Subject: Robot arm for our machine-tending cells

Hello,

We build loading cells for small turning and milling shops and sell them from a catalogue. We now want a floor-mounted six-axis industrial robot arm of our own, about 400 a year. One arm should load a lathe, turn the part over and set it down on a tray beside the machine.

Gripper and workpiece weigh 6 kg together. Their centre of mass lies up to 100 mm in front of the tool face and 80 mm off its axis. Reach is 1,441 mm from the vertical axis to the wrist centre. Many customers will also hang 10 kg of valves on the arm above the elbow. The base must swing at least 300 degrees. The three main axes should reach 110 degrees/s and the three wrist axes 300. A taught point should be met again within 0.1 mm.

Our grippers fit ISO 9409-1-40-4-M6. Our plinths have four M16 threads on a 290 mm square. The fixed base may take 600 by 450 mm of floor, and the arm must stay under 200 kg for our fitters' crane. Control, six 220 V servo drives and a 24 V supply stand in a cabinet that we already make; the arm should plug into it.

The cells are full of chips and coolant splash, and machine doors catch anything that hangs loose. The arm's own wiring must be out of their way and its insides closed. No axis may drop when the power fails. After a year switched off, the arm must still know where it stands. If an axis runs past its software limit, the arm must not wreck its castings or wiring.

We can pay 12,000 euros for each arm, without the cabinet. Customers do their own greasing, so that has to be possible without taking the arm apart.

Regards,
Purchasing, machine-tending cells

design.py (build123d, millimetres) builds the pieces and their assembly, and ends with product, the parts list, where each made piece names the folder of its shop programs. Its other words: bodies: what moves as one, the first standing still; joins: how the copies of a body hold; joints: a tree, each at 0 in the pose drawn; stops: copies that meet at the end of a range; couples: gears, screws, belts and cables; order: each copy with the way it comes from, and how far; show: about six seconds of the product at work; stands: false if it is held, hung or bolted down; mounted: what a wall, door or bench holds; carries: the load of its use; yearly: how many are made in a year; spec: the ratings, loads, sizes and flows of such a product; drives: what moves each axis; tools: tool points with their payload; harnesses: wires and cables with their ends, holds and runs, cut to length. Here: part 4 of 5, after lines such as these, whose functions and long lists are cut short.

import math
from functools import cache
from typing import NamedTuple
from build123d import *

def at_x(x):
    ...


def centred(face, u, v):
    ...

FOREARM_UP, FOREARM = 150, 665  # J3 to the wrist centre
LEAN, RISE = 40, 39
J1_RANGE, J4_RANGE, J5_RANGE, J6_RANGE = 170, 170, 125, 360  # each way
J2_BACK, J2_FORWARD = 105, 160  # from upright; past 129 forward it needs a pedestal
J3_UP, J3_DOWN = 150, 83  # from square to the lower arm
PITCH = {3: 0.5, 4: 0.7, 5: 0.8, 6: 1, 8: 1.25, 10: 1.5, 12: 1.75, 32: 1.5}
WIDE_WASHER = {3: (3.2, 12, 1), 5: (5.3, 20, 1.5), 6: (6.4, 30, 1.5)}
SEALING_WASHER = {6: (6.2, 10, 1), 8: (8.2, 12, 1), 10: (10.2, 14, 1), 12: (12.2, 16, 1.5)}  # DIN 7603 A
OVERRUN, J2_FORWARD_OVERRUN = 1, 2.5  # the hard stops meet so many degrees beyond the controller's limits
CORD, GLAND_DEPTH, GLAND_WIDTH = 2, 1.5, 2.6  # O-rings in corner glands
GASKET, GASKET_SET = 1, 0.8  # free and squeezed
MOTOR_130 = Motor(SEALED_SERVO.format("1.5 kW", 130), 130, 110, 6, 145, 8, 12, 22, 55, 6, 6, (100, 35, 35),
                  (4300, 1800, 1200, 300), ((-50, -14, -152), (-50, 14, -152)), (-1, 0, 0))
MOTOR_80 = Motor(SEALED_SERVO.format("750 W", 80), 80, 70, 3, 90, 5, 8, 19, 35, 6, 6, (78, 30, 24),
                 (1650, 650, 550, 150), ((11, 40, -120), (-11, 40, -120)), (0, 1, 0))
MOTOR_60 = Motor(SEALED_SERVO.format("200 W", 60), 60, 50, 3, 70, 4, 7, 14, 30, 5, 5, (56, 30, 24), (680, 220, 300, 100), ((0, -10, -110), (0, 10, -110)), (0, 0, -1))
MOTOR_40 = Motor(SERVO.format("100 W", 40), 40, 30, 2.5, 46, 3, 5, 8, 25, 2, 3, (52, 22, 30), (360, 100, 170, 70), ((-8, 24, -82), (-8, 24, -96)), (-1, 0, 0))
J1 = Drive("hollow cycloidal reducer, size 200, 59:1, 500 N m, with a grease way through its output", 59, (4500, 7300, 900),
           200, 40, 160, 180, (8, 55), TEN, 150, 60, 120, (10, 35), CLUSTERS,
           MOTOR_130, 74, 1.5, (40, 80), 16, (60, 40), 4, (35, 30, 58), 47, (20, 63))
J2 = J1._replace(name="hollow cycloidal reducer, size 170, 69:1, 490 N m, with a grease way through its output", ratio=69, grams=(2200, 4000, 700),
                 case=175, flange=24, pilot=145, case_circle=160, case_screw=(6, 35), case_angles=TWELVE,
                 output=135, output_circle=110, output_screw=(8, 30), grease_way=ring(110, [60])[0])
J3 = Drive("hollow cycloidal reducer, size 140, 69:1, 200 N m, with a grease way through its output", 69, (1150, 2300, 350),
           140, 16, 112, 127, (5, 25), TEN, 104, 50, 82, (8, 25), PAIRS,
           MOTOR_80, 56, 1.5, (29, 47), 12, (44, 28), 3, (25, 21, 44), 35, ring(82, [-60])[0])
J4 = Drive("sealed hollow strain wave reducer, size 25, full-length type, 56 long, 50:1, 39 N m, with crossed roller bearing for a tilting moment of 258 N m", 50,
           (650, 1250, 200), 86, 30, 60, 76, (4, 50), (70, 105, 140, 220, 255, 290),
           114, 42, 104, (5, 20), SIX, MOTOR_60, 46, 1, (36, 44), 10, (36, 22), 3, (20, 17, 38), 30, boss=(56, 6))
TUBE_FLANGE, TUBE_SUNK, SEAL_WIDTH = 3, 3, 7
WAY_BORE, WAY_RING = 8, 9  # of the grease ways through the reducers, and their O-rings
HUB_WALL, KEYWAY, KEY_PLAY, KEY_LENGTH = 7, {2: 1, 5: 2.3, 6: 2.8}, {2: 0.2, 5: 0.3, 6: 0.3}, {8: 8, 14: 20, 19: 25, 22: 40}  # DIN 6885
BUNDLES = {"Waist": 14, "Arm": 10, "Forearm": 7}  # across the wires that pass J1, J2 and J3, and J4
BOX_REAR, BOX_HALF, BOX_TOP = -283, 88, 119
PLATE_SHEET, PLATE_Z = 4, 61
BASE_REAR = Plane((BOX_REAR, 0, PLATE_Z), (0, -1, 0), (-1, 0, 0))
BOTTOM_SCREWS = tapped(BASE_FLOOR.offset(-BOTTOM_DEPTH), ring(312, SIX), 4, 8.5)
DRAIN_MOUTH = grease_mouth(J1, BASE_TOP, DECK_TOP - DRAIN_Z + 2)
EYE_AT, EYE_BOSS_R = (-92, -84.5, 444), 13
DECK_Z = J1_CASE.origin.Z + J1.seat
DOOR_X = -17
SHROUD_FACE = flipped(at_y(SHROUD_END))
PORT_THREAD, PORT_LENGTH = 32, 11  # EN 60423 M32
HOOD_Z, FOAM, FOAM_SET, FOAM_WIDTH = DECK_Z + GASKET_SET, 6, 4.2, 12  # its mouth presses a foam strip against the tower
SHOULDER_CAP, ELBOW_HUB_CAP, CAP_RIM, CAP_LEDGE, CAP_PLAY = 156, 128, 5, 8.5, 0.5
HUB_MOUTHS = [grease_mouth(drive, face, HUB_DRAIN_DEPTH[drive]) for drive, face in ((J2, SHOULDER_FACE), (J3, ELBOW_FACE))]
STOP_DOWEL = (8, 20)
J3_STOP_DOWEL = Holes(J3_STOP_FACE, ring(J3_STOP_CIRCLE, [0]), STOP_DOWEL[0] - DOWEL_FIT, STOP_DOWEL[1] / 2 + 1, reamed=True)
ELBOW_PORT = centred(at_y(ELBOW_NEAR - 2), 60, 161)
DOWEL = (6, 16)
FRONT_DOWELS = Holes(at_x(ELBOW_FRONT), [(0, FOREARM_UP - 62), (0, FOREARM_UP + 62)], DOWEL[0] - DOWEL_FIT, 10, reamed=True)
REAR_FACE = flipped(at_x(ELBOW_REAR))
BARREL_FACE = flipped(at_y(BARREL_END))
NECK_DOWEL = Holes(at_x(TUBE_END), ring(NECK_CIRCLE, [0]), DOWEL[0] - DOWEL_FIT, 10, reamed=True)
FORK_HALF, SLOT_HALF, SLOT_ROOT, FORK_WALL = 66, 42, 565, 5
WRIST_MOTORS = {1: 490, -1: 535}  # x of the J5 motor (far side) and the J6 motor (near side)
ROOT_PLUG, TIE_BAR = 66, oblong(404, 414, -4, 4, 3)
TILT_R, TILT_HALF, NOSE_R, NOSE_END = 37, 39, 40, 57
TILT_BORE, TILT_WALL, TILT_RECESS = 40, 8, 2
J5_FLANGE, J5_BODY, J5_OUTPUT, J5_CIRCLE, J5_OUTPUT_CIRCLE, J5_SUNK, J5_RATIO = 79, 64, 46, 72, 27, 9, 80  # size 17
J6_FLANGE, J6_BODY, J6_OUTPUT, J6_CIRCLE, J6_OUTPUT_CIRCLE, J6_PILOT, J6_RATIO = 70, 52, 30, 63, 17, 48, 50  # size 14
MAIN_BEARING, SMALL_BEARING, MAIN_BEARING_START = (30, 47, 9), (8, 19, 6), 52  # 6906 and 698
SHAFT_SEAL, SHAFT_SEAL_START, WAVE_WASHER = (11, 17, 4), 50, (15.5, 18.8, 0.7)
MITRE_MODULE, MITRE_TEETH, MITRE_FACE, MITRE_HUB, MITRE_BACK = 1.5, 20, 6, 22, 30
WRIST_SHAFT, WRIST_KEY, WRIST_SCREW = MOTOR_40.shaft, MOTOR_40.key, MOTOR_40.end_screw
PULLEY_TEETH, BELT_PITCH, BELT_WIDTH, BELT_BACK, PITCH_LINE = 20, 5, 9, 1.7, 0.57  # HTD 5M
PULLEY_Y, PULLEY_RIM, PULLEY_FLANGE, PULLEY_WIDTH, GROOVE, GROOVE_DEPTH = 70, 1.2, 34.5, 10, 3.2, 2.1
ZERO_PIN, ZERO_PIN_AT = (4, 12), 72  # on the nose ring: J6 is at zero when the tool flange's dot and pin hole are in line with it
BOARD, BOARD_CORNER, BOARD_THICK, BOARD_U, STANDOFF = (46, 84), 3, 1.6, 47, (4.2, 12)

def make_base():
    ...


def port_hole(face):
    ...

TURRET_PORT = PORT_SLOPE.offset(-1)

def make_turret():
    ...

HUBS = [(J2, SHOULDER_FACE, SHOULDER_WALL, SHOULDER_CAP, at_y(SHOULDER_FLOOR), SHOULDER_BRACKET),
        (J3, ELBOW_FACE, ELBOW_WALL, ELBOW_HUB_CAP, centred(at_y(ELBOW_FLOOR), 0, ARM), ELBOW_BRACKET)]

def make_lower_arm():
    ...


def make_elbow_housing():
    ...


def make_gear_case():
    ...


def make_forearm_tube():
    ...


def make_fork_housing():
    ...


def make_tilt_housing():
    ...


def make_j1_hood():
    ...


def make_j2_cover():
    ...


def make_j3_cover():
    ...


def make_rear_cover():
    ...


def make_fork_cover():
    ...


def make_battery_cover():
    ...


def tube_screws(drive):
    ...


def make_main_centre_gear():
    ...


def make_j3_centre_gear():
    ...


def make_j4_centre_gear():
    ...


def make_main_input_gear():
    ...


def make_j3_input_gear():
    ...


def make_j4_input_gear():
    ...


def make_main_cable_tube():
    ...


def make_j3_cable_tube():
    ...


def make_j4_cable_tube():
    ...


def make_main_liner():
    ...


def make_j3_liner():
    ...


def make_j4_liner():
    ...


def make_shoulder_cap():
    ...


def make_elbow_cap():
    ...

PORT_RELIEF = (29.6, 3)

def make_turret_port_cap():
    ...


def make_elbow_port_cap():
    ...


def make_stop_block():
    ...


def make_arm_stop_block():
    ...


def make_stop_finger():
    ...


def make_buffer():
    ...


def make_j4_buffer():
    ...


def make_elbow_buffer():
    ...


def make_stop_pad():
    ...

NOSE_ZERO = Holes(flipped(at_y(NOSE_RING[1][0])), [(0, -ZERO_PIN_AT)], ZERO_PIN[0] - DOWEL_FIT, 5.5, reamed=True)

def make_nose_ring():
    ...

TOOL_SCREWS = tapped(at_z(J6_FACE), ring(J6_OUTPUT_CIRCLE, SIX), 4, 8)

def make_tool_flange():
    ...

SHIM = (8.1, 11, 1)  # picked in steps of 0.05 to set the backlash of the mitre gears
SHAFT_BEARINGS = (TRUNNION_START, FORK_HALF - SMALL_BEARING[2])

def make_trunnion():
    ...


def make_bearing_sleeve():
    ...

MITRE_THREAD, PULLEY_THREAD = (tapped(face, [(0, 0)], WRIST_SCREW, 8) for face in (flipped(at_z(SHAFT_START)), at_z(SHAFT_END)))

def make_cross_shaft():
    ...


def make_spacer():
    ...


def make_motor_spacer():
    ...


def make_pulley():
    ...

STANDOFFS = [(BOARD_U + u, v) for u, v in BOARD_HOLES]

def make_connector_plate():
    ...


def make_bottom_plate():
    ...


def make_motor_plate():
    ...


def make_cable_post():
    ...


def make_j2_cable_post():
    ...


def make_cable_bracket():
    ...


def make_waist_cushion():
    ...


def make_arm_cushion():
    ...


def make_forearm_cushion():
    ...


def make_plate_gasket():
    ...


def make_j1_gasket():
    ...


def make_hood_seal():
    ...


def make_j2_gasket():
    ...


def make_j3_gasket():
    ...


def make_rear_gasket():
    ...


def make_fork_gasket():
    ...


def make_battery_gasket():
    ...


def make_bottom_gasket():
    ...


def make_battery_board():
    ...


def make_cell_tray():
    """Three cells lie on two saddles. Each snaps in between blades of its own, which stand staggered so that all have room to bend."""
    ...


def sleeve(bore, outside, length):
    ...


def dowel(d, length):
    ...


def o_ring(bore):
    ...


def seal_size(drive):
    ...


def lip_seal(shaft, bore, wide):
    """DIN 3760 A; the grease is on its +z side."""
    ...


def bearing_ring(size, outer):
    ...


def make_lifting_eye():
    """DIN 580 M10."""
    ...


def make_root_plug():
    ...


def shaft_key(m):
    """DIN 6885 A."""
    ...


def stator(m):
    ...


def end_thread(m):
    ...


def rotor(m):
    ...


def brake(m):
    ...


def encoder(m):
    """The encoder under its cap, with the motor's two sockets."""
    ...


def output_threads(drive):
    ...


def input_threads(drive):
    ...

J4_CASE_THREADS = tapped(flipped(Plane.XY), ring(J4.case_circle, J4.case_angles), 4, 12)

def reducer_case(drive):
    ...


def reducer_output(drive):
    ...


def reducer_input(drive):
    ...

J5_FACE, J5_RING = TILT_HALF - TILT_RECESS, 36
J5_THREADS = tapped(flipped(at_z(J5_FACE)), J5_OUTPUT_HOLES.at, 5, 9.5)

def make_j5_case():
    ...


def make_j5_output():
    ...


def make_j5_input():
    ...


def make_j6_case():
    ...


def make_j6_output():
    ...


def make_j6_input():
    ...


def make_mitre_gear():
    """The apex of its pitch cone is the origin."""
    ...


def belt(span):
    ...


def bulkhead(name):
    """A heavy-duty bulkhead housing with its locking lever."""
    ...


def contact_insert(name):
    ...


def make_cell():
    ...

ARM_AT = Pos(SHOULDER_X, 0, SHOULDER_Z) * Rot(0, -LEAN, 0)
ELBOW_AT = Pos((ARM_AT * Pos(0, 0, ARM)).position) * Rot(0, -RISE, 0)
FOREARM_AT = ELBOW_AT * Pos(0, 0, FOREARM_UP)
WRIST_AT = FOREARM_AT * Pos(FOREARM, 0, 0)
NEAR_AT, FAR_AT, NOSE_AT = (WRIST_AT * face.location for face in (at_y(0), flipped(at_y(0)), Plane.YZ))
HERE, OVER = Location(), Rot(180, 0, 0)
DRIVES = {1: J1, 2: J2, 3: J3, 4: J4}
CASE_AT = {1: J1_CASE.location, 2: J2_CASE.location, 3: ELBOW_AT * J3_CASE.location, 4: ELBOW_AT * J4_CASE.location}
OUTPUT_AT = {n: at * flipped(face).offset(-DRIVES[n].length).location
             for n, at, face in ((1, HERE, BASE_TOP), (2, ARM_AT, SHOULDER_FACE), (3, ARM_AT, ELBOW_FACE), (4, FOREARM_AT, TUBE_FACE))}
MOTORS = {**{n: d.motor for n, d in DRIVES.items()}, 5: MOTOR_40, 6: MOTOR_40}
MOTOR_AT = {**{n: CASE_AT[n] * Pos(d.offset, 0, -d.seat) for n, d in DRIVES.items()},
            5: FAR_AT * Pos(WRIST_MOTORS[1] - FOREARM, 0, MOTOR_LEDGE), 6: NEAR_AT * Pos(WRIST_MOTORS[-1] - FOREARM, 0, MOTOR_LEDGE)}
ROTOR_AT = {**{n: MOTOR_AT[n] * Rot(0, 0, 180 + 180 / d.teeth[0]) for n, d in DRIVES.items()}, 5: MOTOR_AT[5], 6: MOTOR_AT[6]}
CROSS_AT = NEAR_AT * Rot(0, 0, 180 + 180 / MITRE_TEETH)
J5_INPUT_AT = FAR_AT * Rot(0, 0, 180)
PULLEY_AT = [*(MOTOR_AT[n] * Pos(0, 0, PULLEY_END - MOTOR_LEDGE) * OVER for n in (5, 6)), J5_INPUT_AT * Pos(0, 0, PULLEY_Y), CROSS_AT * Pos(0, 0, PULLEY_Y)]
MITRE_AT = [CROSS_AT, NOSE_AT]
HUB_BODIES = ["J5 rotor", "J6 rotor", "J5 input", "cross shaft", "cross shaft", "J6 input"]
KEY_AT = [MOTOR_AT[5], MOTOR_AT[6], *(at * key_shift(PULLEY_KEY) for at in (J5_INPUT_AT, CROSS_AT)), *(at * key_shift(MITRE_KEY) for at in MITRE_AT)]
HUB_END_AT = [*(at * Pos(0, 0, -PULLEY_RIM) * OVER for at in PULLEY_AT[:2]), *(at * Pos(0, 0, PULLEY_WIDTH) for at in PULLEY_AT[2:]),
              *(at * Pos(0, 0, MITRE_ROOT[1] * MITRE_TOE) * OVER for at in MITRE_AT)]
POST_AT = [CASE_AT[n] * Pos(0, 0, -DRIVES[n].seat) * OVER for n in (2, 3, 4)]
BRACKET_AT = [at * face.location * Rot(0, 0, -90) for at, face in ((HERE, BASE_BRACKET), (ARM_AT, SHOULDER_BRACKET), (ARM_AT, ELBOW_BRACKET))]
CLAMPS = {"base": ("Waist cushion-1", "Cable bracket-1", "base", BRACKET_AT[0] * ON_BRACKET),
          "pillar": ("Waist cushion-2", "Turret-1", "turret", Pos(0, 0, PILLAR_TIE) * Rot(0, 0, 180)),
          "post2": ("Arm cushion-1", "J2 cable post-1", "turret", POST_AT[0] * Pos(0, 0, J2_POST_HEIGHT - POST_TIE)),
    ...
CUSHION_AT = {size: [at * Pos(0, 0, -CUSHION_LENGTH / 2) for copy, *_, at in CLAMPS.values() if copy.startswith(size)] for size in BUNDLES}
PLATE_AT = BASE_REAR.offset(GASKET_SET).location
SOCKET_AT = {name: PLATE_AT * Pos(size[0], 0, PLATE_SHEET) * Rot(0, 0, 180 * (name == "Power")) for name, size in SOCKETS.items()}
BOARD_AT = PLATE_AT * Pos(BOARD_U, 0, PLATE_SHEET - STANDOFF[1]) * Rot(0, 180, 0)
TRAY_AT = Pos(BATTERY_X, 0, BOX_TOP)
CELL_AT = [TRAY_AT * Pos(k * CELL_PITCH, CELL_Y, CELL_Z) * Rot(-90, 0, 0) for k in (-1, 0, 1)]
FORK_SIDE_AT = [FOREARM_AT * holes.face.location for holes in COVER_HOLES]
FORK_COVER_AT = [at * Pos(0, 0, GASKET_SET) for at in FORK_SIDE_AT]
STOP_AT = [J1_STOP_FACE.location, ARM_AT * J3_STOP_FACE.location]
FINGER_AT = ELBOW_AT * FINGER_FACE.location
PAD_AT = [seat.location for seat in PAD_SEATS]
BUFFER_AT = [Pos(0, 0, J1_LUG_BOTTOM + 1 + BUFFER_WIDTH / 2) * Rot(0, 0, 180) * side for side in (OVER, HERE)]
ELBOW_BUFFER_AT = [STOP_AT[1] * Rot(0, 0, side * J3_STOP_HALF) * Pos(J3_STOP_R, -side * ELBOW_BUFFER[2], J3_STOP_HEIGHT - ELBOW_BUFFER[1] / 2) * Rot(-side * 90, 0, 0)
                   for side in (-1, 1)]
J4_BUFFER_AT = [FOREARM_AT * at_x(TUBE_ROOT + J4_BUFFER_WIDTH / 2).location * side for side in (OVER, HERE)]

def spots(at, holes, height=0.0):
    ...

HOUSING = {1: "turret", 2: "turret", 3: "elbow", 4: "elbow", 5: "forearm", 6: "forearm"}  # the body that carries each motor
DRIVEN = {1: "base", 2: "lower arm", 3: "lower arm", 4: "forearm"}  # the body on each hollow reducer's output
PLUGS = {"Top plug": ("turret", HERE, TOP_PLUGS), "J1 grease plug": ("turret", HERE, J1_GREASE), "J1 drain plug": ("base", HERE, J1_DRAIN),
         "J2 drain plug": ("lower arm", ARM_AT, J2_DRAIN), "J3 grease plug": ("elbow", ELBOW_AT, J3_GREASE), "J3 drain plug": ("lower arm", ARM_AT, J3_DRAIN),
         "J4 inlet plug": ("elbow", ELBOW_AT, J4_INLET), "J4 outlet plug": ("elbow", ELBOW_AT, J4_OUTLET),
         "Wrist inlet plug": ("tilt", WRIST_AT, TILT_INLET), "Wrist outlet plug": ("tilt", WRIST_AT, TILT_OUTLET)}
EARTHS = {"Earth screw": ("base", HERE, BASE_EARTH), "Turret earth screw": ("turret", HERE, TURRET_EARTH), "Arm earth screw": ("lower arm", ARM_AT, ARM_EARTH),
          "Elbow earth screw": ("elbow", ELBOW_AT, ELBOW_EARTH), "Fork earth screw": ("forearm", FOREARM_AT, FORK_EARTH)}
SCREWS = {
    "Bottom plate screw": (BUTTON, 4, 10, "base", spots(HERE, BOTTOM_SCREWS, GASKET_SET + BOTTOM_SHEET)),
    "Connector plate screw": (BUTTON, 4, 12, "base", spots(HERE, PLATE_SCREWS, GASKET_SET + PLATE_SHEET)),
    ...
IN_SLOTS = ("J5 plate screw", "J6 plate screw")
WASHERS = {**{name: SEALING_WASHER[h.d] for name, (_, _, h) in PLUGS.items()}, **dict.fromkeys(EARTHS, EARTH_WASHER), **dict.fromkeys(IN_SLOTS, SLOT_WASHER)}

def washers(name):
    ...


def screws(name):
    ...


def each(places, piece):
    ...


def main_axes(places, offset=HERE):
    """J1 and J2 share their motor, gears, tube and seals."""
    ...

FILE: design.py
IN_GLAND, UNDER_CASE = Pos(0, 0, GLAND_DEPTH / 2), Pos(0, 0, -GLAND_DEPTH / 2)
UNDER_TUBE = {n: Pos(0, 0, d.end - GLAND_DEPTH / 2) for n, d in DRIVES.items()}
UNDER_SPIGOT = {n: Pos(0, 0, d.motor.spigot_length) * IN_GLAND for n, d in DRIVES.items()}
IN_SEAT = {n: Pos(0, 0, -d.cavity[1] - SEAL_WIDTH) for n, d in DRIVES.items()}
ON_GEAR = {n: Pos(0, 0, d.motor.shaft_length + 0.5) for n, d in DRIVES.items()}
BELT_SHIFT = Pos(0, 0, PULLEY_Y + (PULLEY_WIDTH - BELT_WIDTH) / 2)
CAP_RINGS = {"Shoulder": SHOULDER_CAP - 2 * GLAND_DEPTH, "Elbow": ELBOW_HUB_CAP - 2 * GLAND_DEPTH}
ROUND_CAP = Pos(0, 0, GLAND_WIDTH / 2 - CAP_RIM)

if __name__ == "__main__":
    assembly = Compound(children=[
        HERE * make_base(),  # Base-1
        HERE * make_turret(),  # Turret-1
        ARM_AT * make_lower_arm(),  # Lower arm-1
        ELBOW_AT * make_elbow_housing(),  # Elbow housing-1
        ELBOW_AT * make_gear_case(),  # Gear case-1
        FOREARM_AT * make_forearm_tube(),  # Forearm tube-1
        FOREARM_AT * make_fork_housing(),  # Fork housing-1
        WRIST_AT * make_tilt_housing(),  # Tilt housing-1
        NOSE_AT * make_nose_ring(),  # Nose ring-1
        NOSE_AT * make_tool_flange(),  # Tool flange-1
        HERE * make_battery_cover(),  # Battery cover-1
        HERE * make_j1_hood(),  # J1 hood-1
        HERE * make_j2_cover(),  # J2 cover-1
        ELBOW_AT * make_j3_cover(),  # J3 cover-1
        ELBOW_AT * make_rear_cover(),  # Rear cover-1
        *each(FORK_COVER_AT, make_fork_cover()),  # Fork cover
        ARM_AT * HUBS[0][4].location * make_shoulder_cap(),  # Shoulder cap-1
        ARM_AT * HUBS[1][4].location * make_elbow_cap(),  # Elbow cap-1
        ARM_AT * HUBS[0][4].location * ROUND_CAP * o_ring(CAP_RINGS["Shoulder"]),  # Shoulder cap O-ring-1
        ARM_AT * HUBS[1][4].location * ROUND_CAP * o_ring(CAP_RINGS["Elbow"]),  # Elbow cap O-ring-1
        TURRET_PORT.location * make_turret_port_cap(),  # Turret port cap-1
        ELBOW_AT * ELBOW_PORT.location * make_elbow_port_cap(),  # Elbow port cap-1
        Pos(EYE_AT) * make_lifting_eye(),  # Lifting eye-1
        STOP_AT[0] * make_stop_block(),  # Stop block-1
        STOP_AT[1] * make_arm_stop_block(),  # Arm stop block-1
        spots(ARM_AT, J3_STOP_DOWEL, -STOP_DOWEL[1] / 2)[0] * dowel(*STOP_DOWEL),  # Stop dowel-1
        *each(BUFFER_AT, make_buffer()),  # Buffer
        *each(PAD_AT, make_stop_pad()),  # Stop pad
        *each(ELBOW_BUFFER_AT, make_elbow_buffer()),  # Elbow buffer
        FINGER_AT * make_stop_finger(),  # Stop finger-1
        *each(J4_BUFFER_AT, make_j4_buffer()),  # J4 buffer
        BOTTOM_SCREWS.face.offset(GASKET_SET).location * make_bottom_plate(),  # Bottom plate-1
        PLATE_AT * make_connector_plate(),  # Connector plate-1
        BASE_REAR.location * make_plate_gasket(),  # Plate gasket-1
        Pos(0, 0, DECK_Z) * make_j1_gasket(),  # J1 gasket-1
        centred(at_x(DOOR_X - FOAM), 0, DECK_Z).location * make_hood_seal(),  # Hood seal-1
        SHROUD_FACE.location * make_j2_gasket(),  # J2 gasket-1
        ELBOW_AT * BARREL_FACE.location * make_j3_gasket(),  # J3 gasket-1
        ELBOW_AT * REAR_FACE.location * make_rear_gasket(),  # Rear gasket-1
        *each(FORK_SIDE_AT, make_fork_gasket()),  # Fork gasket
        Pos(0, 0, BOX_TOP) * make_battery_gasket(),  # Battery gasket-1
        BOTTOM_SCREWS.face.location * make_bottom_gasket(),  # Bottom gasket-1
        spots(HERE, DRAIN_MOUTH)[0] * IN_GLAND * o_ring(WAY_RING),  # J1 drain O-ring-1
        *each([spots(ARM_AT, mouth)[0] * IN_GLAND for mouth in HUB_MOUTHS], o_ring(WAY_RING)),  # Hub drain O-ring
        SOCKET_AT["Power"] * bulkhead("Power"),  # Power socket-1
        SOCKET_AT["Power"] * contact_insert("Power"),  # Power insert-1
        SOCKET_AT["Signal"] * bulkhead("Signal"),  # Signal socket-1
        SOCKET_AT["Signal"] * contact_insert("Signal"),  # Signal insert-1
        *each([PLATE_AT * Pos(u, v, PLATE_SHEET) * OVER for u, v in STANDOFFS], sleeve(3, *STANDOFF)),  # Standoff
        BOARD_AT * make_battery_board(),  # Battery board-1
        TRAY_AT * make_cell_tray(),  # Cell tray-1
        *each(CELL_AT, make_cell()),  # Backup cell
        *each(BRACKET_AT, make_cable_bracket()),  # Cable bracket
        POST_AT[0] * make_j2_cable_post(),  # J2 cable post-1
        *each(POST_AT[1:], make_cable_post()),  # Cable post
        *each(CUSHION_AT["Waist"], make_waist_cushion()),  # Waist cushion
        *each(CUSHION_AT["Arm"], make_arm_cushion()),  # Arm cushion
        *each(CUSHION_AT["Forearm"], make_forearm_cushion()),  # Forearm cushion
        CASE_AT[1] * reducer_case(J1),  # J1 reducer case-1
        OUTPUT_AT[1] * reducer_output(J1),  # J1 reducer output-1
        CASE_AT[1] * reducer_input(J1),  # J1 reducer input-1
        CASE_AT[1] * UNDER_CASE * o_ring(J1.pilot),  # J1 case O-ring-1
        CASE_AT[2] * reducer_case(J2),  # J2 reducer case-1
        OUTPUT_AT[2] * reducer_output(J2),  # J2 reducer output-1
        CASE_AT[2] * reducer_input(J2),  # J2 reducer input-1
        CASE_AT[2] * UNDER_CASE * o_ring(J2.pilot),  # J2 case O-ring-1
        CASE_AT[3] * reducer_case(J3),  # J3 reducer case-1
        OUTPUT_AT[3] * reducer_output(J3),  # J3 reducer output-1
        CASE_AT[3] * reducer_input(J3),  # J3 reducer input-1
        CASE_AT[3] * UNDER_CASE * o_ring(J3.pilot),  # J3 case O-ring-1
        CASE_AT[4] * reducer_case(J4),  # J4 reducer case-1
        OUTPUT_AT[4] * reducer_output(J4),  # J4 reducer output-1
        CASE_AT[4] * reducer_input(J4),  # J4 reducer input-1
        CASE_AT[4] * UNDER_CASE * o_ring(J4.pilot),  # J4 case O-ring-1
        *each(main_axes(MOTOR_AT), stator(MOTOR_130)),  # Main motor stator
        *each(main_axes(ROTOR_AT), rotor(MOTOR_130)),  # Main motor rotor
        *each(main_axes(MOTOR_AT), brake(MOTOR_130)),  # Main motor brake
        *each(main_axes(MOTOR_AT), encoder(MOTOR_130)),  # Main motor encoder
        *each(main_axes(MOTOR_AT, UNDER_SPIGOT[1]), o_ring(MOTOR_130.spigot - 2 * CORD)),  # Main motor O-ring
        *each(main_axes(ROTOR_AT), shaft_key(MOTOR_130)),  # Main key
        *each(main_axes(ROTOR_AT), make_main_input_gear()),  # Main input gear
        *each(main_axes(ROTOR_AT, ON_GEAR[1]), sleeve(*WIDE_WASHER[MOTOR_130.end_screw])),  # Main washer
        *each(main_axes(CASE_AT), make_main_centre_gear()),  # Main centre gear
        *each(main_axes(CASE_AT, IN_SEAT[1]), lip_seal(*seal_size(J1))),  # Main lip seal
        *each(main_axes(OUTPUT_AT), make_main_cable_tube()),  # Main cable tube
        *each(main_axes(OUTPUT_AT), make_main_liner()),  # Main liner
        *each(main_axes(OUTPUT_AT, UNDER_TUBE[1]), o_ring(J1.tube[0])),  # Main tube O-ring
        MOTOR_AT[3] * stator(MOTOR_80),  # J3 motor stator-1
        ROTOR_AT[3] * rotor(MOTOR_80),  # J3 motor rotor-1
        MOTOR_AT[3] * brake(MOTOR_80),  # J3 motor brake-1
        MOTOR_AT[3] * encoder(MOTOR_80),  # J3 motor encoder-1
        MOTOR_AT[3] * UNDER_SPIGOT[3] * o_ring(MOTOR_80.spigot - 2 * CORD),  # J3 motor O-ring-1
        ROTOR_AT[3] * shaft_key(MOTOR_80),  # J3 key-1
        ROTOR_AT[3] * make_j3_input_gear(),  # J3 input gear-1
        ROTOR_AT[3] * ON_GEAR[3] * sleeve(*WIDE_WASHER[MOTOR_80.end_screw]),  # J3 washer-1
        CASE_AT[3] * make_j3_centre_gear(),  # J3 centre gear-1
        CASE_AT[3] * IN_SEAT[3] * lip_seal(*seal_size(J3)),  # J3 lip seal-1
        OUTPUT_AT[3] * make_j3_cable_tube(),  # J3 cable tube-1
        OUTPUT_AT[3] * make_j3_liner(),  # J3 liner-1
        OUTPUT_AT[3] * UNDER_TUBE[3] * o_ring(J3.tube[0]),  # J3 tube O-ring-1

        MOTOR_AT[4] * stator(MOTOR_60),  # J4 motor stator-1
        ROTOR_AT[4] * rotor(MOTOR_60),  # J4 motor rotor-1
        MOTOR_AT[4] * brake(MOTOR_60),  # J4 motor brake-1
        MOTOR_AT[4] * encoder(MOTOR_60),  # J4 motor encoder-1
        MOTOR_AT[4] * UNDER_SPIGOT[4] * o_ring(MOTOR_60.spigot - 2 * CORD),  # J4 motor O-ring-1
        ROTOR_AT[4] * shaft_key(MOTOR_60),  # J4 key-1
        ROTOR_AT[4] * make_j4_input_gear(),  # J4 input gear-1
        ROTOR_AT[4] * ON_GEAR[4] * sleeve(*WIDE_WASHER[MOTOR_60.end_screw]),  # J4 washer-1
        CASE_AT[4] * make_j4_centre_gear(),  # J4 centre gear-1
        CASE_AT[4] * IN_SEAT[4] * lip_seal(*seal_size(J4)),  # J4 lip seal-1
        OUTPUT_AT[4] * make_j4_cable_tube(),  # J4 cable tube-1
        OUTPUT_AT[4] * make_j4_liner(),  # J4 liner-1
        OUTPUT_AT[4] * UNDER_TUBE[4] * o_ring(J4.tube[0]),  # J4 tube O-ring-1
        *each([*spots(ELBOW_AT, FRONT_DOWELS, -DOWEL[1] / 2), *spots(FOREARM_AT, NECK_DOWEL, -DOWEL[1] / 2)], dowel(*DOWEL)),  # Dowel
        spots(NOSE_AT, NOSE_ZERO, 1 - NOSE_ZERO.depth)[0] * dowel(*ZERO_PIN),  # Zero pin-1
        FOREARM_AT * at_x(SLOT_ROOT).location * make_root_plug(),  # Root plug-1
        *each([MOTOR_AT[5], MOTOR_AT[6]], stator(MOTOR_40)),  # Wrist motor stator
        *each([MOTOR_AT[5], MOTOR_AT[6]], rotor(MOTOR_40)),  # Wrist motor rotor
        *each([MOTOR_AT[5], MOTOR_AT[6]], brake(MOTOR_40)),  # Wrist motor brake
        *each([MOTOR_AT[5], MOTOR_AT[6]], encoder(MOTOR_40)),  # Wrist motor encoder
        *each([MOTOR_AT[5], MOTOR_AT[6]], make_motor_plate()),  # Motor plate
        *each(PULLEY_AT, make_pulley()),  # Pulley
        *each([MOTOR_AT[5], MOTOR_AT[6]], make_motor_spacer()),  # Motor spacer
        *each(KEY_AT, shaft_key(MOTOR_40)),  # Wrist key
        *each(HUB_END_AT, sleeve(*WIDE_WASHER[WRIST_SCREW])),  # Wrist washer
        FAR_AT * BELT_SHIFT * belt(FOREARM - WRIST_MOTORS[1]),  # J5 belt-1
        NEAR_AT * BELT_SHIFT * belt(FOREARM - WRIST_MOTORS[-1]),  # J6 belt-1
        FAR_AT * make_j5_case(),  # J5 reducer case-1
        FAR_AT * make_j5_output(),  # J5 reducer output-1
        J5_INPUT_AT * make_j5_input(),  # J5 reducer input-1
        NOSE_AT * make_j6_case(),  # J6 reducer case-1
        NOSE_AT * make_j6_output(),  # J6 reducer output-1
        NOSE_AT * make_j6_input(),  # J6 reducer input-1
        NEAR_AT * make_trunnion(),  # Trunnion-1
        CROSS_AT * make_cross_shaft(),  # Cross shaft-1
        CROSS_AT * make_spacer(),  # Spacer-1
        *each(MITRE_AT, make_mitre_gear()),  # Mitre gear
        *each([at * Pos(0, 0, MITRE_BACK) for at in MITRE_AT], sleeve(*SHIM)),  # Mitre shim
        NEAR_AT * Pos(0, 0, SHAFT_SEAL_START + SHAFT_SEAL[2]) * OVER * lip_seal(*SHAFT_SEAL),  # Wrist lip seal-1
        NEAR_AT * Pos(0, 0, TILT_HALF) * UNDER_CASE * o_ring(TILT_BORE),  # Trunnion O-ring-1
        FAR_AT * Pos(0, 0, J5_FACE) * IN_GLAND * o_ring(J5_RING),  # J5 output O-ring-1
        NOSE_AT * Pos(0, 0, NOSE_END) * UNDER_CASE * o_ring(J6_PILOT),  # J6 case O-ring-1
        NEAR_AT * Pos(0, 0, MAIN_BEARING_START) * bearing_ring(MAIN_BEARING, False),  # Tilt bearing inner ring-1
        NEAR_AT * Pos(0, 0, MAIN_BEARING_START) * bearing_ring(MAIN_BEARING, True),  # Tilt bearing outer ring-1
        *each([NEAR_AT * Pos(0, 0, z) for z in SHAFT_BEARINGS], bearing_ring(SMALL_BEARING, False)),  # Shaft bearing inner ring
        *each([NEAR_AT * Pos(0, 0, z) for z in SHAFT_BEARINGS], bearing_ring(SMALL_BEARING, True)),  # Shaft bearing outer ring
        NEAR_AT * Pos(0, 0, SHAFT_BEARINGS[1] - WAVE_WASHER[2]) * sleeve(*WAVE_WASHER),  # Wave washer-1
        NEAR_AT * make_bearing_sleeve(),  # Bearing sleeve-1
        *screws("Bottom plate screw"),  # Bottom plate screw
        *screws("Connector plate screw"),  # Connector plate screw
        *screws("Socket screw"),  # Socket screw
        *screws("Board screw"),  # Board screw
        *screws("Tray screw"),  # Tray screw
        *screws("Battery cover screw"),  # Battery cover screw
        *screws("Earth screw"),  # Earth screw
        *screws("Arm earth screw"),  # Arm earth screw
        *screws("Turret earth screw"),  # Turret earth screw
        *screws("Elbow earth screw"),  # Elbow earth screw
        *screws("Fork earth screw"),  # Fork earth screw
        *screws("Hub cap screw"),  # Hub cap screw
        *screws("J1 stop screw"),  # J1 stop screw
        *screws("J2 stop screw"),  # J2 stop screw
        *screws("J3 stop screw"),  # J3 stop screw
        *screws("J4 stop screw"),  # J4 stop screw
        *screws("Base bracket screw"),  # Base bracket screw
        *screws("Arm bracket screw"),  # Arm bracket screw
        *screws("J2 post screw"),  # J2 post screw
        *screws("J3 post screw"),  # J3 post screw
        *screws("J4 post screw"),  # J4 post screw
        *screws("Hood screw"),  # Hood screw
        *screws("J2 cover screw"),  # J2 cover screw
        *screws("Top plug"),  # Top plug
        *screws("J1 grease plug"),  # J1 grease plug
        *screws("J3 grease plug"),  # J3 grease plug
        *screws("J1 drain plug"),  # J1 drain plug
        *screws("J2 drain plug"),  # J2 drain plug
        *screws("J3 drain plug"),  # J3 drain plug
        *screws("J4 inlet plug"),  # J4 inlet plug
        *screws("J4 outlet plug"),  # J4 outlet plug
        *screws("Wrist inlet plug"),  # Wrist inlet plug
        *screws("Wrist outlet plug"),  # Wrist outlet plug
        *screws("J3 cover screw"),  # J3 cover screw
        *screws("Rear cover screw"),  # Rear cover screw
        *screws("Gear case screw"),  # Gear case screw
        *screws("J1 case screw"),  # J1 case screw
        *screws("J2 case screw"),  # J2 case screw
        *screws("J3 case screw"),  # J3 case screw
        *screws("J4 case screw"),  # J4 case screw
        *screws("J1 output screw"),  # J1 output screw
        *screws("J2 output screw"),  # J2 output screw
        *screws("J3 output screw"),  # J3 output screw
        *screws("J4 output screw"),  # J4 output screw
        *screws("J1 tube screw"),  # J1 tube screw
        *screws("J2 tube screw"),  # J2 tube screw
        *screws("J3 tube screw"),  # J3 tube screw
        *screws("J4 tube screw"),  # J4 tube screw
        *screws("J1 gear screw"),  # J1 gear screw
        *screws("J2 gear screw"),  # J2 gear screw
        *screws("J3 gear screw"),  # J3 gear screw
        *screws("J4 gear screw"),  # J4 gear screw
        *screws("J1 shaft screw"),  # J1 shaft screw
        *screws("J2 shaft screw"),  # J2 shaft screw
        *screws("J3 shaft screw"),  # J3 shaft screw
        *screws("J4 shaft screw"),  # J4 shaft screw
        *screws("J1 motor screw"),  # J1 motor screw
        *screws("J2 motor screw"),  # J2 motor screw
        *screws("J3 motor screw"),  # J3 motor screw
        *screws("J4 motor screw"),  # J4 motor screw
        *screws("J5 motor screw"),  # J5 motor screw
        *screws("J6 motor screw"),  # J6 motor screw
        *screws("Neck screw"),  # Neck screw
        *screws("J5 plate screw"),  # J5 plate screw
        *screws("J6 plate screw"),  # J6 plate screw
        *screws("J5 case screw"),  # J5 case screw
        *screws("J5 output screw"),  # J5 output screw
        *screws("Trunnion screw"),  # Trunnion screw
        *screws("Sleeve screw"),  # Sleeve screw
        *screws("Nose screw"),  # Nose screw
        *screws("Flange screw"),  # Flange screw
        *screws("Near cover screw"),  # Near cover screw
        *screws("Far cover screw"),  # Far cover screw
        *screws("Wrist shaft screw"),  # Wrist shaft screw
        *washers("Top plug"),  # Top plug washer
        *washers("J1 grease plug"),  # J1 grease plug washer
        *washers("J3 grease plug"),  # J3 grease plug washer
        *washers("J1 drain plug"),  # J1 drain plug washer
        *washers("J2 drain plug"),  # J2 drain plug washer
        *washers("J3 drain plug"),  # J3 drain plug washer
        *washers("J4 inlet plug"),  # J4 inlet plug washer
        *washers("J4 outlet plug"),  # J4 outlet plug washer
        *washers("Wrist inlet plug"),  # Wrist inlet plug washer
        *washers("Wrist outlet plug"),  # Wrist outlet plug washer
        *washers("Earth screw"),  # Earth screw washer
        *washers("Arm earth screw"),  # Arm earth screw washer
        *washers("Turret earth screw"),  # Turret earth screw washer
        *washers("Elbow earth screw"),  # Elbow earth screw washer
        *washers("Fork earth screw"),  # Fork earth screw washer
        *washers("J5 plate screw"),  # J5 plate screw washer
        *washers("J6 plate screw"),  # J6 plate screw washer
    ])

# ---------------------------------------------------------------- the product
ORANGE = "#f4621f paint"
IRON, DUCTILE, CAST_ALUMINIUM, ALUMINIUM = "cast iron", "ductile iron", "aluminium A356", "aluminium 6061-T6"
LINK_TEMPER = "T6"  # the cast aluminium links, not their covers, are A356-T6: solution-treated, quenched and aged before the first cut
GEAR_STEEL, STEEL, SHEET_STEEL, RUBBER = "alloy steel 42CrMo4", "steel C45", "steel DC01", "rubber NBR"
PLATE_STEEL = "structural steel S355"
SIZE = {1: "Main", 2: "Main", 3: "J3", 4: "J4", 5: "Wrist", 6: "Wrist"}


def of(n, part):
    """The copy of a drive's part on axis n."""
    return f"{SIZE[n]} {part}-{2 if n in (2, 6) else 1}"


def all_of(name, part=""):
    return [f"{name}{part}-{k + 1}" for k in range(len(SCREWS[name][4]))]


def point(at, *local):
    return [round(v, 3) for v in (at * Pos(*local or (0, 0, 0))).position]


def way(at, *local):
    return [round(v, 6) for v in (at * Pos(*local or (0, 0, 1))).position - at.position]


def threads(*patterns):
    return [{"male": False, "d": h.d, "pitch": PITCH[h.d], "from": point(at), "to": point(at, 0, 0, -h.thread)} for h in patterns for at in spots(HERE, h)]


def stud(d, start, end):
    return [{"male": True, "d": d, "pitch": PITCH[d], "from": [0, 0, -start], "to": [0, 0, -end]}]


def made(material, finish, *names, **more):
    return {name: {"folder": name.lower().replace(" ", "_"), "material": material, "finish": finish, **more} for name in names}


def bought(name, finish="steel", material="steel", **more):
    return {"bought": name, "finish": finish, "material": material, **more}


def rubber(name, **more):
    return bought(name, "black rubber", RUBBER, **more)


J5_UNIT = "sealed strain wave reducer with crossed roller bearing and input shaft, size 17, 80:1, 22 N m"
J6_UNIT = "sealed strain wave reducer with crossed roller bearing and input shaft, size 14, 50:1, 7 N m"
PIECES = {
    **made(IRON, ORANGE, "Base"),
    **made(DUCTILE, ORANGE, "Turret", threads=threads(port_hole(TURRET_PORT))),
    **made(DUCTILE, ORANGE, "Lower arm"),
    **made(CAST_ALUMINIUM, ORANGE, "Elbow housing", threads=threads(port_hole(ELBOW_PORT))),
    **made(CAST_ALUMINIUM, ORANGE, "Gear case", "Forearm tube", "Fork housing", "Tilt housing",
           "Battery cover", "J1 hood", "J2 cover", "J3 cover", "Rear cover", "Fork cover"),
    **made(ALUMINIUM, ORANGE, "Nose ring", "Shoulder cap", "Elbow cap"),
    **made(ALUMINIUM, ORANGE, "Turret port cap", "Elbow port cap", threads=stud(PORT_THREAD, PORT_RELIEF[1], PORT_LENGTH)),
    **made(STEEL, "nickel", "Tool flange"),
    **made(PLATE_STEEL, "blackened steel", "Stop block", "Stop finger"),
    **made(STEEL, "blackened steel", "Main cable tube", "J3 cable tube", "J4 cable tube"),
    **made("acetal (POM)", "white plastic", "Main liner", "J3 liner", "J4 liner"),
    **made(STEEL, ORANGE, "Arm stop block"),
    **made(STEEL, "steel", "Trunnion", "Bearing sleeve", "Cross shaft", "Spacer", "Motor spacer"),
    **made(GEAR_STEEL, "blackened steel", *(f"{size} {gear} gear" for size in ("Main", "J3", "J4") for gear in ("centre", "input"))),
    **made(ALUMINIUM, "aluminium", "Pulley"),
    **made(PLATE_STEEL, ORANGE, "Connector plate"),
    **made(SHEET_STEEL, "zinc steel", "Bottom plate", "Motor plate"),
    **made(PLATE_STEEL, "zinc steel", "Cable post", "J2 cable post", "Cable bracket"),
    **made("foam", "black rubber", "Hood seal"),
    **made(RUBBER, "black rubber", "Plate gasket", "J1 gasket", "J2 gasket", "J3 gasket", "Rear gasket",
           "Fork gasket", "Battery gasket", "Bottom gasket", "Buffer", "J4 buffer", *(f"{size} cushion" for size in BUNDLES)),
    **made(RUBBER, "#f4621f rubber", "Stop pad", "Elbow buffer"),
    **made("FR4", "green", "Battery board"),
    **made("PA12", "dark grey plastic", "Cell tray"),
    "Lifting eye": bought("eye bolt DIN 580 M10", ORANGE, grams=110, threads=stud(10, 0, 17)),
    "Root plug": rubber(f"blanking grommet {ROOT_PLUG} mm"),
    "Standoff": {"bought": f"STANDOFF M3x{STANDOFF[1]}"},
    "Dowel": {"bought": "ISO2338 6x16"},
    "Stop dowel": bought("hardened dowel pin ISO 8734 {} x {}".format(*STOP_DOWEL)),
    "Zero pin": {"bought": "ISO2338 {}x{}".format(*ZERO_PIN)},
    "Backup cell": bought("lithium cell ER14505 3.6 V 2.6 Ah with leads", "#3050b0 plastic", "plastic", grams=19),
    "Mitre gear": bought("mitre gear, module 1.5, 20 teeth, hardened, bore 8 with keyway"),
    "Mitre shim": bought("shim ring {} x {} x {}".format(*SHIM)),
    "Wave washer": bought("wave spring washer for ball bearings, {} x {}, 1.5 free, 20 N at {}".format(*WAVE_WASHER)),
    "Wrist lip seal": rubber("shaft seal DIN 3760 {} x {} x {}".format(*SHAFT_SEAL)),
    **{f"{name} O-ring": {"bought": f"ORING {bore:g}x{CORD}"}
       for name, bore in {"J1 drain": WAY_RING, "Hub drain": WAY_RING, "Trunnion": TILT_BORE, "J5 output": J5_RING, "J6 case": J6_PILOT,
                          **{f"{hub} cap": bore for hub, bore in CAP_RINGS.items()}}.items()},
    "J5 reducer case": bought(J5_UNIT, grams=380),
    "J5 reducer output": bought(J5_UNIT, grams=190, threads=threads(J5_THREADS)),
    "J5 reducer input": bought(J5_UNIT, grams=90, threads=threads(PULLEY_THREAD)),
    "J6 reducer case": bought(J6_UNIT, grams=290),
    "J6 reducer output": bought(J6_UNIT, grams=140, threads=threads(TOOL_SCREWS)),
    "J6 reducer input": bought(J6_UNIT, grams=60, threads=threads(MITRE_THREAD)),
    **{name: {"bought": f"{standard} M{d}x{length}"} for name, (standard, d, length, _, _) in SCREWS.items()},
}
for name, (_, _, h) in PLUGS.items():
    PIECES[f"{name} washer"] = bought(f"sealing washer DIN 7603 A {h.d} x {SEALING_WASHER[h.d][1]}", "copper", "copper")
for name in EARTHS:
    PIECES[f"{name} washer"] = bought("serrated washer DIN 6798 A 5.3")
for name in IN_SLOTS:
    PIECES[f"{name} washer"] = {"bought": "ISO7089 M3"}
for name in ("Top plug", "Top plug washer", "J2 drain plug", "J3 drain plug", "J2 stop screw", "Gear case screw", "J4 output screw", "Hub cap screw",
             "Rear cover screw", "Near cover screw", "Far cover screw", "Nose screw", "Zero pin"):
    PIECES[name]["finish"] = ORANGE
for part in ("inner", "outer"):
    PIECES[f"Tilt bearing {part} ring"] = bought("ball bearing 6906-2RS C3, 30 x 47 x 9", grams=22 if part == "inner" else 28)
    PIECES[f"Shaft bearing {part} ring"] = bought("ball bearing 698-2RS, 8 x 19 x 6", grams=3 if part == "inner" else 4)
for n, side in ((5, 1), (6, -1)):
    PIECES[f"J{n} belt"] = rubber(f"timing belt HTD {2 * (FOREARM - WRIST_MOTORS[side]) + PULLEY_TEETH * BELT_PITCH}-5M-{BELT_WIDTH}")
for name, poles in (("Power", "modules of 20 poles 500 V 16 A and 17 poles 160 V 10 A, two earth contacts"), ("Signal", "24 poles and earth, 250 V 10 A")):
    unit = f"heavy-duty bulkhead connector, {poles}"
    PIECES[f"{name} socket"] = bought(unit, "grey paint", "aluminium", grams=140)
    PIECES[f"{name} insert"] = bought(unit, "light grey plastic", "PC", grams=60)
for n, m in MOTORS.items():
    for part, grams, finish in zip(("stator", "rotor", "brake", "encoder"), m.grams, ("black paint", "steel", "dark grey paint", "black plastic")):
        PIECES[f"{SIZE[n]} motor {part}"] = bought(m.name, finish, grams=grams, **({"threads": threads(end_thread(m))} if part == "rotor" else {}))
    PIECES |= {f"{SIZE[n]} key": bought(f"parallel key DIN 6885 A {m.key} x {m.key} x {KEY_LENGTH[m.shaft]}"),
               f"{SIZE[n]} washer": bought("wide washer {} x {} x {}".format(*WIDE_WASHER[m.end_screw]))}
for n, d in DRIVES.items():
    m, tapped_in = d.motor, ([J4_CASE_THREADS] if d is J4 else [], [output_threads(d), tube_screws(d)], [input_threads(d)])
    for part, grams, patterns in zip(("case", "output", "input"), d.grams, tapped_in):
        PIECES[f"J{n} reducer {part}"] = bought(d.name, grams=grams, threads=threads(*patterns))
    PIECES |= {f"J{n} case O-ring": {"bought": f"ORING {d.pilot}x{CORD}"}, f"{SIZE[n]} motor O-ring": {"bought": f"ORING {m.spigot - 2 * CORD}x{CORD}"},
               f"{SIZE[n]} tube O-ring": {"bought": f"ORING {d.tube[0]}x{CORD}"},
               f"{SIZE[n]} lip seal": rubber("shaft seal DIN 3760 {} x {} x {}".format(*seal_size(d)))}

BODIES = {
    "base": ["Base-1"],
    "turret": ["Turret-1", "J1 hood-1", "J1 gasket-1", "Hood seal-1", "J2 cover-1", "J2 gasket-1",
               "Turret port cap-1", "Lifting eye-1", "Stop pad-1", "Stop pad-2", "J2 cable post-1"],
    "lower arm": ["Lower arm-1", "Shoulder cap-1", "Elbow cap-1", "Shoulder cap O-ring-1", "Elbow cap O-ring-1", "Arm stop block-1", "Stop dowel-1",
                  "Elbow buffer-1", "Elbow buffer-2", "Cable bracket-2", "Cable bracket-3", "Hub drain O-ring-1", "Hub drain O-ring-2"],
    "elbow": ["Elbow housing-1", "Gear case-1", "J3 cover-1", "J3 gasket-1", "Rear cover-1", "Rear gasket-1",
              "Elbow port cap-1", "Dowel-1", "Dowel-2", "Cable post-1", "Cable post-2", "Stop finger-1", "J4 buffer-1", "J4 buffer-2"],
    "forearm": ["Forearm tube-1", "Fork housing-1", "Fork cover-1", "Fork cover-2", "Root plug-1", "Motor plate-1",
                "Motor plate-2", "J5 belt-1", "J6 belt-1", "J5 reducer case-1",
                "Tilt bearing outer ring-1", "Bearing sleeve-1", "Fork gasket-1", "Fork gasket-2", "Dowel-3"],
    "tilt": ["Tilt housing-1", "Nose ring-1", "Trunnion-1", "J5 reducer output-1", "J6 reducer case-1",
             "Tilt bearing inner ring-1", "Shaft bearing outer ring-1", "Shaft bearing outer ring-2", "Wave washer-1",
             "Wrist lip seal-1", "Trunnion O-ring-1", "J5 output O-ring-1", "J6 case O-ring-1", "Zero pin-1"],
    "flange": ["Tool flange-1", "J6 reducer output-1"],
    "J5 rotor": [of(5, "motor rotor"), "Pulley-1", "Motor spacer-1"],
    "J6 rotor": [of(6, "motor rotor"), "Pulley-2", "Motor spacer-2"],
    "J5 input": ["J5 reducer input-1", "Pulley-3"],
    "J6 input": ["J6 reducer input-1", "Mitre gear-2", "Mitre shim-2"],
    "cross shaft": ["Cross shaft-1", "Mitre gear-1", "Mitre shim-1", "Spacer-1", "Pulley-4", "Shaft bearing inner ring-1", "Shaft bearing inner ring-2"],
}
for k, body in enumerate(HUB_BODIES):
    BODIES[body] += [f"Wrist {part}-{k + 1}" for part in ("key", "washer", "shaft screw")]
for n in MOTORS:
    BODIES[HOUSING[n]] += [of(n, f"motor {part}") for part in ("stator", "brake", "encoder")]
for n in DRIVES:
    BODIES[HOUSING[n]] += [f"J{n} reducer case-1", f"J{n} case O-ring-1", of(n, "motor O-ring"), of(n, "lip seal")]
    BODIES[DRIVEN[n]] += [f"J{n} reducer output-1", of(n, "cable tube"), of(n, "liner"), of(n, "tube O-ring")]
    BODIES[f"J{n} input"] = [f"J{n} reducer input-1", of(n, "centre gear")]
    BODIES[f"J{n} rotor"] = [of(n, part) for part in ("motor rotor", "key", "input gear", "washer")]
for copy, _, body, _ in CLAMPS.values():
    BODIES[body].append(copy)
for name, (_, _, _, body, _) in SCREWS.items():
    if body:
        BODIES[body] += all_of(name) + (all_of(name, " washer") if name in WASHERS else [])


def hinge(name, on, moves, at, span=None):
    return {"name": name, "type": "hinge", "on": on, "moves": moves, "at": point(at), "axis": way(at), **({"range": span} if span else {})}


# The ranges are the controller's. The hard stops of J1 to J4 meet just beyond them; J5 and J6 have none.
JOINTS = [
    hinge("J1", "base", "turret", CASE_AT[1] * OVER, [-J1_RANGE, J1_RANGE]),
    hinge("J2", "turret", "lower arm", CASE_AT[2] * OVER, [LEAN - J2_BACK, LEAN + J2_FORWARD]),
    hinge("J3", "lower arm", "elbow", CASE_AT[3] * OVER, [RISE - LEAN - J3_UP, RISE - LEAN + J3_DOWN]),
    hinge("J4", "elbow", "forearm", CASE_AT[4], [-J4_RANGE, J4_RANGE]),
    hinge("J5", "forearm", "tilt", FAR_AT, [-J5_RANGE, J5_RANGE]),
    hinge("J6", "tilt", "flange", NOSE_AT, [-J6_RANGE, J6_RANGE]),
    *(hinge(f"J{n} input", HOUSING[n], f"J{n} input", CASE_AT[n]) for n in DRIVES),
    hinge("J5 input", "forearm", "J5 input", FAR_AT),
    hinge("J6 input", "tilt", "J6 input", NOSE_AT),
    hinge("cross shaft", "tilt", "cross shaft", NEAR_AT),
    *(hinge(f"J{n} rotor", HOUSING[n], f"J{n} rotor", MOTOR_AT[n]) for n in MOTORS),
]
STOPS = [{"joint": f"J{n}", "at": JOINTS[n - 1]["range"][beyond > 0] + beyond, "between": [lug, pad]}
         for n, beyond, lug, pad in ((1, OVERRUN, "Turret-1", "Buffer-1"), (1, -OVERRUN, "Turret-1", "Buffer-2"),
                                     (2, -OVERRUN, "Lower arm-1", "Stop pad-1"), (2, J2_FORWARD_OVERRUN, "Lower arm-1", "Stop pad-2"),
                                     (3, OVERRUN, "Elbow housing-1", "Elbow buffer-1"), (3, -OVERRUN, "Elbow housing-1", "Elbow buffer-2"),
                                     (4, OVERRUN, "Forearm tube-1", "J4 buffer-1"), (4, -OVERRUN, "Forearm tube-1", "J4 buffer-2"))]
# Each reducer's input turns against its output; J2 is counted about the axis opposite to its reducer's.
RATIOS = {1: -J1.ratio, 2: J2.ratio, 3: -J3.ratio, 4: -J4.ratio, 5: -J5_RATIO, 6: -J6_RATIO}
COUPLES = [
    *({"follows": f"J{n} input", "drive": f"J{n}", "ratio": ratio, "between": [f"J{n} reducer input-1", f"J{n} reducer {'case' if n in (1, 3) else 'output'}-1"],
       "unit": True} for n, ratio in RATIOS.items()),
    *({"follows": f"J{n} rotor", "drive": f"J{n} input", "ratio": -d.teeth[1] / d.teeth[0], "between": [of(n, "input gear"), of(n, "centre gear")]}
      for n, d in DRIVES.items()),
    {"follows": "J5 rotor", "drive": "J5 input", "between": ["Pulley-1", "Pulley-3"], "belt": "J5 belt-1"},
    {"follows": "cross shaft", "drive": "J6 input", "ratio": -1, "between": ["Mitre gear-1", "Mitre gear-2"]},
    # This belt runs past J5, so the J6 rotor also turns once for each turn of J5
    {"follows": "J6 rotor", "drive": "cross shaft", "between": ["Pulley-2", "Pulley-4"], "belt": "J6 belt-1"},
]
# Rated and peak N m, and degrees a second: the motor's 4.8, 2.4, 0.64 or 0.32 N m through the gearing at 65 to 80%, and no more than the reducer bears.
RATINGS = {1: (450, 1200, 150), 2: (490, 1200, 130), 3: (200, 500, 170), 4: (27, 69, 400), 5: (16, 43, 356), 6: (7, 23, 522)}


def put(names, at=None, travel=60, side=1):
    """A step that comes along the z of a place, from its +z side or the other."""
    names = [names] if isinstance(names, str) else list(names)
    return {"put": names, **({"from": way(at, 0, 0, side), "travel": travel} if at else {})}


def screw_in(name, only=None):
    _, _, length, _, places = SCREWS[name]
    return put(all_of(name) if only is None else all_of(name)[only], places[only or 0], 2 * length + 5 if name == "Battery cover screw" else length + 5)


def with_washer(name):
    return [put(all_of(name, " washer"), SCREWS[name][4][0], 10), screw_in(name)]


def group(name, *steps):
    return {"group": name, "steps": list(steps)}


def motor_unit(n):
    return put([of(n, f"motor {part}") for part in ("stator", "rotor", "brake", "encoder")])


def reducer_unit(n):
    return put([f"J{n} reducer {part}-1" for part in ("case", "output", "input")])


def fit_reducer(n):
    at = CASE_AT[n]
    return [group(f"J{n} reducer", reducer_unit(n), put(of(n, "centre gear"), at, 30, -1), screw_in(f"J{n} gear screw")),
            put(of(n, "lip seal"), at, 150), put(f"J{n} case O-ring-1", at, 100), put(f"@J{n} reducer", at, 140), screw_in(f"J{n} case screw"),
            put(of(n, "tube O-ring"), at, 40), put(of(n, "cable tube"), at, 170), screw_in(f"J{n} tube screw"), put(of(n, "liner"), at, 170)]


def fit_motor(n):
    at = ROTOR_AT[n]
    return [group(f"J{n} motor", motor_unit(n), put(of(n, "key"), at * Rot(0, 90, 0), 80), put(of(n, "input gear"), at),
                  put(of(n, "washer"), at, 20), screw_in(f"J{n} shaft screw")),
            put(of(n, "motor O-ring"), at, 380, -1), put(f"@J{n} motor", at, 440, -1), screw_in(f"J{n} motor screw")]


def fit_hub(k, hub):
    """Keys the kth of the wrist's pulleys and gears to its shaft."""
    return [put(f"Wrist key-{k}", KEY_AT[k - 1] * Rot(0, 90, 0), 50), put(hub, HUB_END_AT[k - 1], 30),
            put(f"Wrist washer-{k}", HUB_END_AT[k - 1], 10), screw_in("Wrist shaft screw", k - 1)]


def fit_wrist_motor(n):
    at, k = MOTOR_AT[n], n - 4
    return [group(f"J{n} motor", motor_unit(n), put(f"Motor plate-{k}", at, 40), screw_in(f"J{n} motor screw"),
                  put(f"Motor spacer-{k}", at, 30), *fit_hub(k, f"Pulley-{k}")),
            put(f"@J{n} motor", at, 130), {"put": [f"J{n} belt-1"], "in_place": "wound"}, *with_washer(f"J{n} plate screw")]


def fit_cover(names, screw, travel):
    return [*(put(name, SCREWS[screw][4][0], travel) for name in names), screw_in(screw)]


def bearing(name, k):
    return [f"{name} bearing inner ring-{k}", f"{name} bearing outer ring-{k}"]


def cushioned(name):
    """A bracket, post or housing gets its cushion on the bench."""
    copy, support, _, at = CLAMPS[name]
    return group(f"{name} clamp", put(support), put(copy, at, 60, -1))


def fit_clamp(name, screw, travel):
    return [cushioned(name), *fit_cover([f"@{name} clamp"], screw, travel)]


def fit_stop(n, stop, buffer, places, travel, flank=Rot(-90, 0, 0)):
    """Glues a buffer to each flank of a stop, and screws it on."""
    return [group(f"J{n} stop", put(stop), *(put(f"{buffer}-{k}", at * flank, 30) for k, at in enumerate(places, 1))),
            *fit_cover([f"@J{n} stop"], f"J{n} stop screw", travel)]


def fit_pad(k):
    return [put(f"Stop pad-{k + 1}", PAD_AT[k], 40), put(all_of("J2 stop screw")[2 * k:2 * k + 2], PAD_AT[k], 50)]


ORDER = [
    put("Base-1"), *fit_clamp("base", "Base bracket screw", 80), *with_washer("Earth screw"), *fit_stop(1, "Stop block-1", "Buffer", BUFFER_AT, 80),
    *with_washer("J1 drain plug"), put("J1 drain O-ring-1", HERE, 70),
    group("turret", put("Turret-1"), put("Waist cushion-2", Rot(0, -90, 0), 190), *fit_reducer(1), put("Hood seal-1", Rot(0, -90, 0), 20), *fit_motor(1),
          put("J1 gasket-1", Rot(0, -90, 0), 190), *fit_reducer(2), *fit_clamp("post2", "J2 post screw", 90), *fit_motor(2),
          *with_washer("J1 grease plug"), *with_washer("Top plug"), put("Lifting eye-1", HERE, 30), put("Turret port cap-1", TURRET_PORT.location, 30),
          *fit_pad(0), *fit_pad(1)),
    put("@turret", HERE, 120), screw_in("J1 output screw"),
    group("lower arm", put("Lower arm-1"), put("Stop dowel-1", STOP_AT[1], 50), *fit_stop(3, "Arm stop block-1", "Elbow buffer", ELBOW_BUFFER_AT, 50, HERE),
          *with_washer("J2 drain plug"), *with_washer("J3 drain plug"), put(["Hub drain O-ring-1", "Hub drain O-ring-2"], STOP_AT[1], 20)),
    put("@lower arm", CASE_AT[2], 80), screw_in("J2 output screw"),
    group("elbow", put("Elbow housing-1"), *fit_reducer(3), *fit_clamp("post3", "J3 post screw", 130), *with_washer("J3 grease plug"), *fit_motor(3),
          put("Elbow port cap-1", CASE_AT[3], 70), put(["Dowel-1", "Dowel-2"], CASE_AT[4], 20)),
    put("@elbow", CASE_AT[3], 80, -1), screw_in("J3 output screw"),
    cushioned("shoulder"), cushioned("elbow"), put("@shoulder clamp", CASE_AT[2], 90), put("@elbow clamp", CASE_AT[2], 90), screw_in("Arm bracket screw"),
    *with_washer("Arm earth screw"), *with_washer("Turret earth screw"), *with_washer("Elbow earth screw"),
    # The J4 drive, forearm and wrist are built, wired and run in on the bench, and go on and off as one by the gear case's four screws.
    group("forearm", put("Gear case-1"), *fit_reducer(4), *fit_clamp("post4", "J4 post screw", 30), *fit_motor(4),
          *with_washer("J4 inlet plug"), *with_washer("J4 outlet plug"), *fit_stop(4, "Stop finger-1", "J4 buffer", J4_BUFFER_AT, 20),
          group("tube", put("Forearm tube-1"), put("Dowel-3", CASE_AT[4], 20)), put("@tube", CASE_AT[4], 40), screw_in("J4 output screw"),
          cushioned("fork"), put("@fork clamp", CASE_AT[4], 30), screw_in("Neck screw"), put("Root plug-1", CASE_AT[4], 180), *with_washer("Fork earth screw"),
          group("J6 gearing", reducer_unit(6), put("Mitre shim-2", NOSE_AT, 30, -1), *fit_hub(6, "Mitre gear-2")),
          group("J5 gearing", reducer_unit(5), *fit_hub(3, "Pulley-3"), put("J5 output O-ring-1", FAR_AT, 10, -1)),
          group("cartridge", put("Trunnion-1"), put(bearing("Tilt", 1), NEAR_AT, 30), put("Wrist lip seal-1", NEAR_AT, 30),
                put(bearing("Shaft", 1), NEAR_AT, 20, -1), put("Cross shaft-1", NEAR_AT), put("Wave washer-1", NEAR_AT, 30), put(bearing("Shaft", 2), NEAR_AT, 30),
                put("Mitre shim-1", NEAR_AT, 30, -1), *fit_hub(5, "Mitre gear-1"), put("Spacer-1", NEAR_AT, 20), *fit_hub(4, "Pulley-4")),
          group("tilt", put("Tilt housing-1"), *with_washer("Wrist outlet plug")),
          put("@tilt", NOSE_AT, 110), put("@J5 gearing", FAR_AT), screw_in("J5 case screw"), screw_in("J5 output screw"),
          put("J6 case O-ring-1", NOSE_AT, 20), put("@J6 gearing", NOSE_AT),
          group("nose", put("Nose ring-1"), put("Zero pin-1", WRIST_AT, 20)), put("@nose", NOSE_AT, 30), screw_in("Nose screw"),
          put("Tool flange-1", NOSE_AT, 30), screw_in("Flange screw"),
          put("Trunnion O-ring-1", NEAR_AT, 40), put("@cartridge", NEAR_AT, 80), screw_in("Trunnion screw"), *fit_cover(["Bearing sleeve-1"], "Sleeve screw", 45),
          *with_washer("Wrist inlet plug"), *fit_wrist_motor(5), *fit_wrist_motor(6)),
    put("@forearm", CASE_AT[4], 130), screw_in("Gear case screw"),
    group("connector plate", put("Connector plate-1"), put([f"Standoff-{k}" for k in (1, 2, 3, 4)], PLATE_AT, 20),
          put(["Power socket-1", "Power insert-1"], PLATE_AT, 30), put(["Signal socket-1", "Signal insert-1"], PLATE_AT, 30),
          screw_in("Socket screw"), *fit_cover(["Battery board-1"], "Board screw", 20)),
    *fit_cover(["Plate gasket-1", "@connector plate"], "Connector plate screw", 50),
    *fit_cover(["Cell tray-1"], "Tray screw", 25), put([f"Backup cell-{k}" for k in (1, 2, 3)], HERE, 25),
    *fit_cover(["Bottom gasket-1", "Bottom plate-1"], "Bottom plate screw", 20),
    *fit_cover(["Battery gasket-1", "Battery cover-1"], "Battery cover screw", 40),
    put("J1 hood-1", Rot(0, -90, 0), 190), screw_in("Hood screw"),
    *fit_cover(["J2 gasket-1", "J2 cover-1"], "J2 cover screw", 130), *fit_cover(["J3 gasket-1", "J3 cover-1"], "J3 cover screw", 50),
    *fit_cover(["Rear gasket-1", "Rear cover-1"], "Rear cover screw", 40),
    put(["Shoulder cap O-ring-1", "Elbow cap O-ring-1"], CASE_AT[2]), put(["Shoulder cap-1", "Elbow cap-1"], CASE_AT[2]), screw_in("Hub cap screw"),
    *fit_cover(["Fork gasket-1", "Fork cover-1"], "Near cover screw", 30), *fit_cover(["Fork gasket-2", "Fork cover-2"], "Far cover screw", 30),
]

# Wiring. The drives, the supplies and the stop circuit stand in the cabinet; all rails enter by the two sockets.
#   U, V, W, PE of each motor: from its own 220 V servo drive (311 V bus) by the 500 V module of the power socket; 6 A (J1, J2), 4 A (J3), 1.6 A (J4), 1 A (J5, J6).
#     The drives limit the current to what the peak torques need: 16 A (J1), 14 A (J2), 9.5 A (J3), 4.2 A (J4), 2.1 A (J5), 1.8 A (J6)
#   24 V brakes: one relay output of each drive by the socket's second module; 0.8 A down to 0.3 A; the stop circuit drops them with the drives' power
#   5 V, 0.6 A and one RS-485 pair for each encoder: from the drives by the signal socket and the battery board, which has the fuse.
#     Each encoder's supply, battery and data lie in one screened cable; the board's standoffs bond the screens to the connector plate
#   3.6 V, 0.3 mA: three lithium cells through diodes on the board keep the encoders' turn counters
#   Earth: 1.5 mm2 from the socket to the base's screw, and a second wire from the socket to the turret's screw and on from screw to screw through lower arm, elbow and fork, 0.05 ohm in all
# Axis: phase wire, amps, brake wire, amps
FEEDS = {1: (16, 6, 16, 0.8), 2: (16, 6, 16, 0.8), 3: (18, 4, 24, 0.5), 4: (22, 1.6, 24, 0.3), 5: (22, 1, 24, 0.3), 6: (22, 1, 24, 0.3)}
SIGNAL_NETS = ["+5V_IN", "GND", *(net for n in MOTORS for net in (f"D{n}P", f"D{n}N", "SCREEN"))]
SIGNAL_HEADER, CELL_HEADERS = "J7", ("J8", "J9", "J10")
COUPLED = {"after": "Gear case screw-4"}
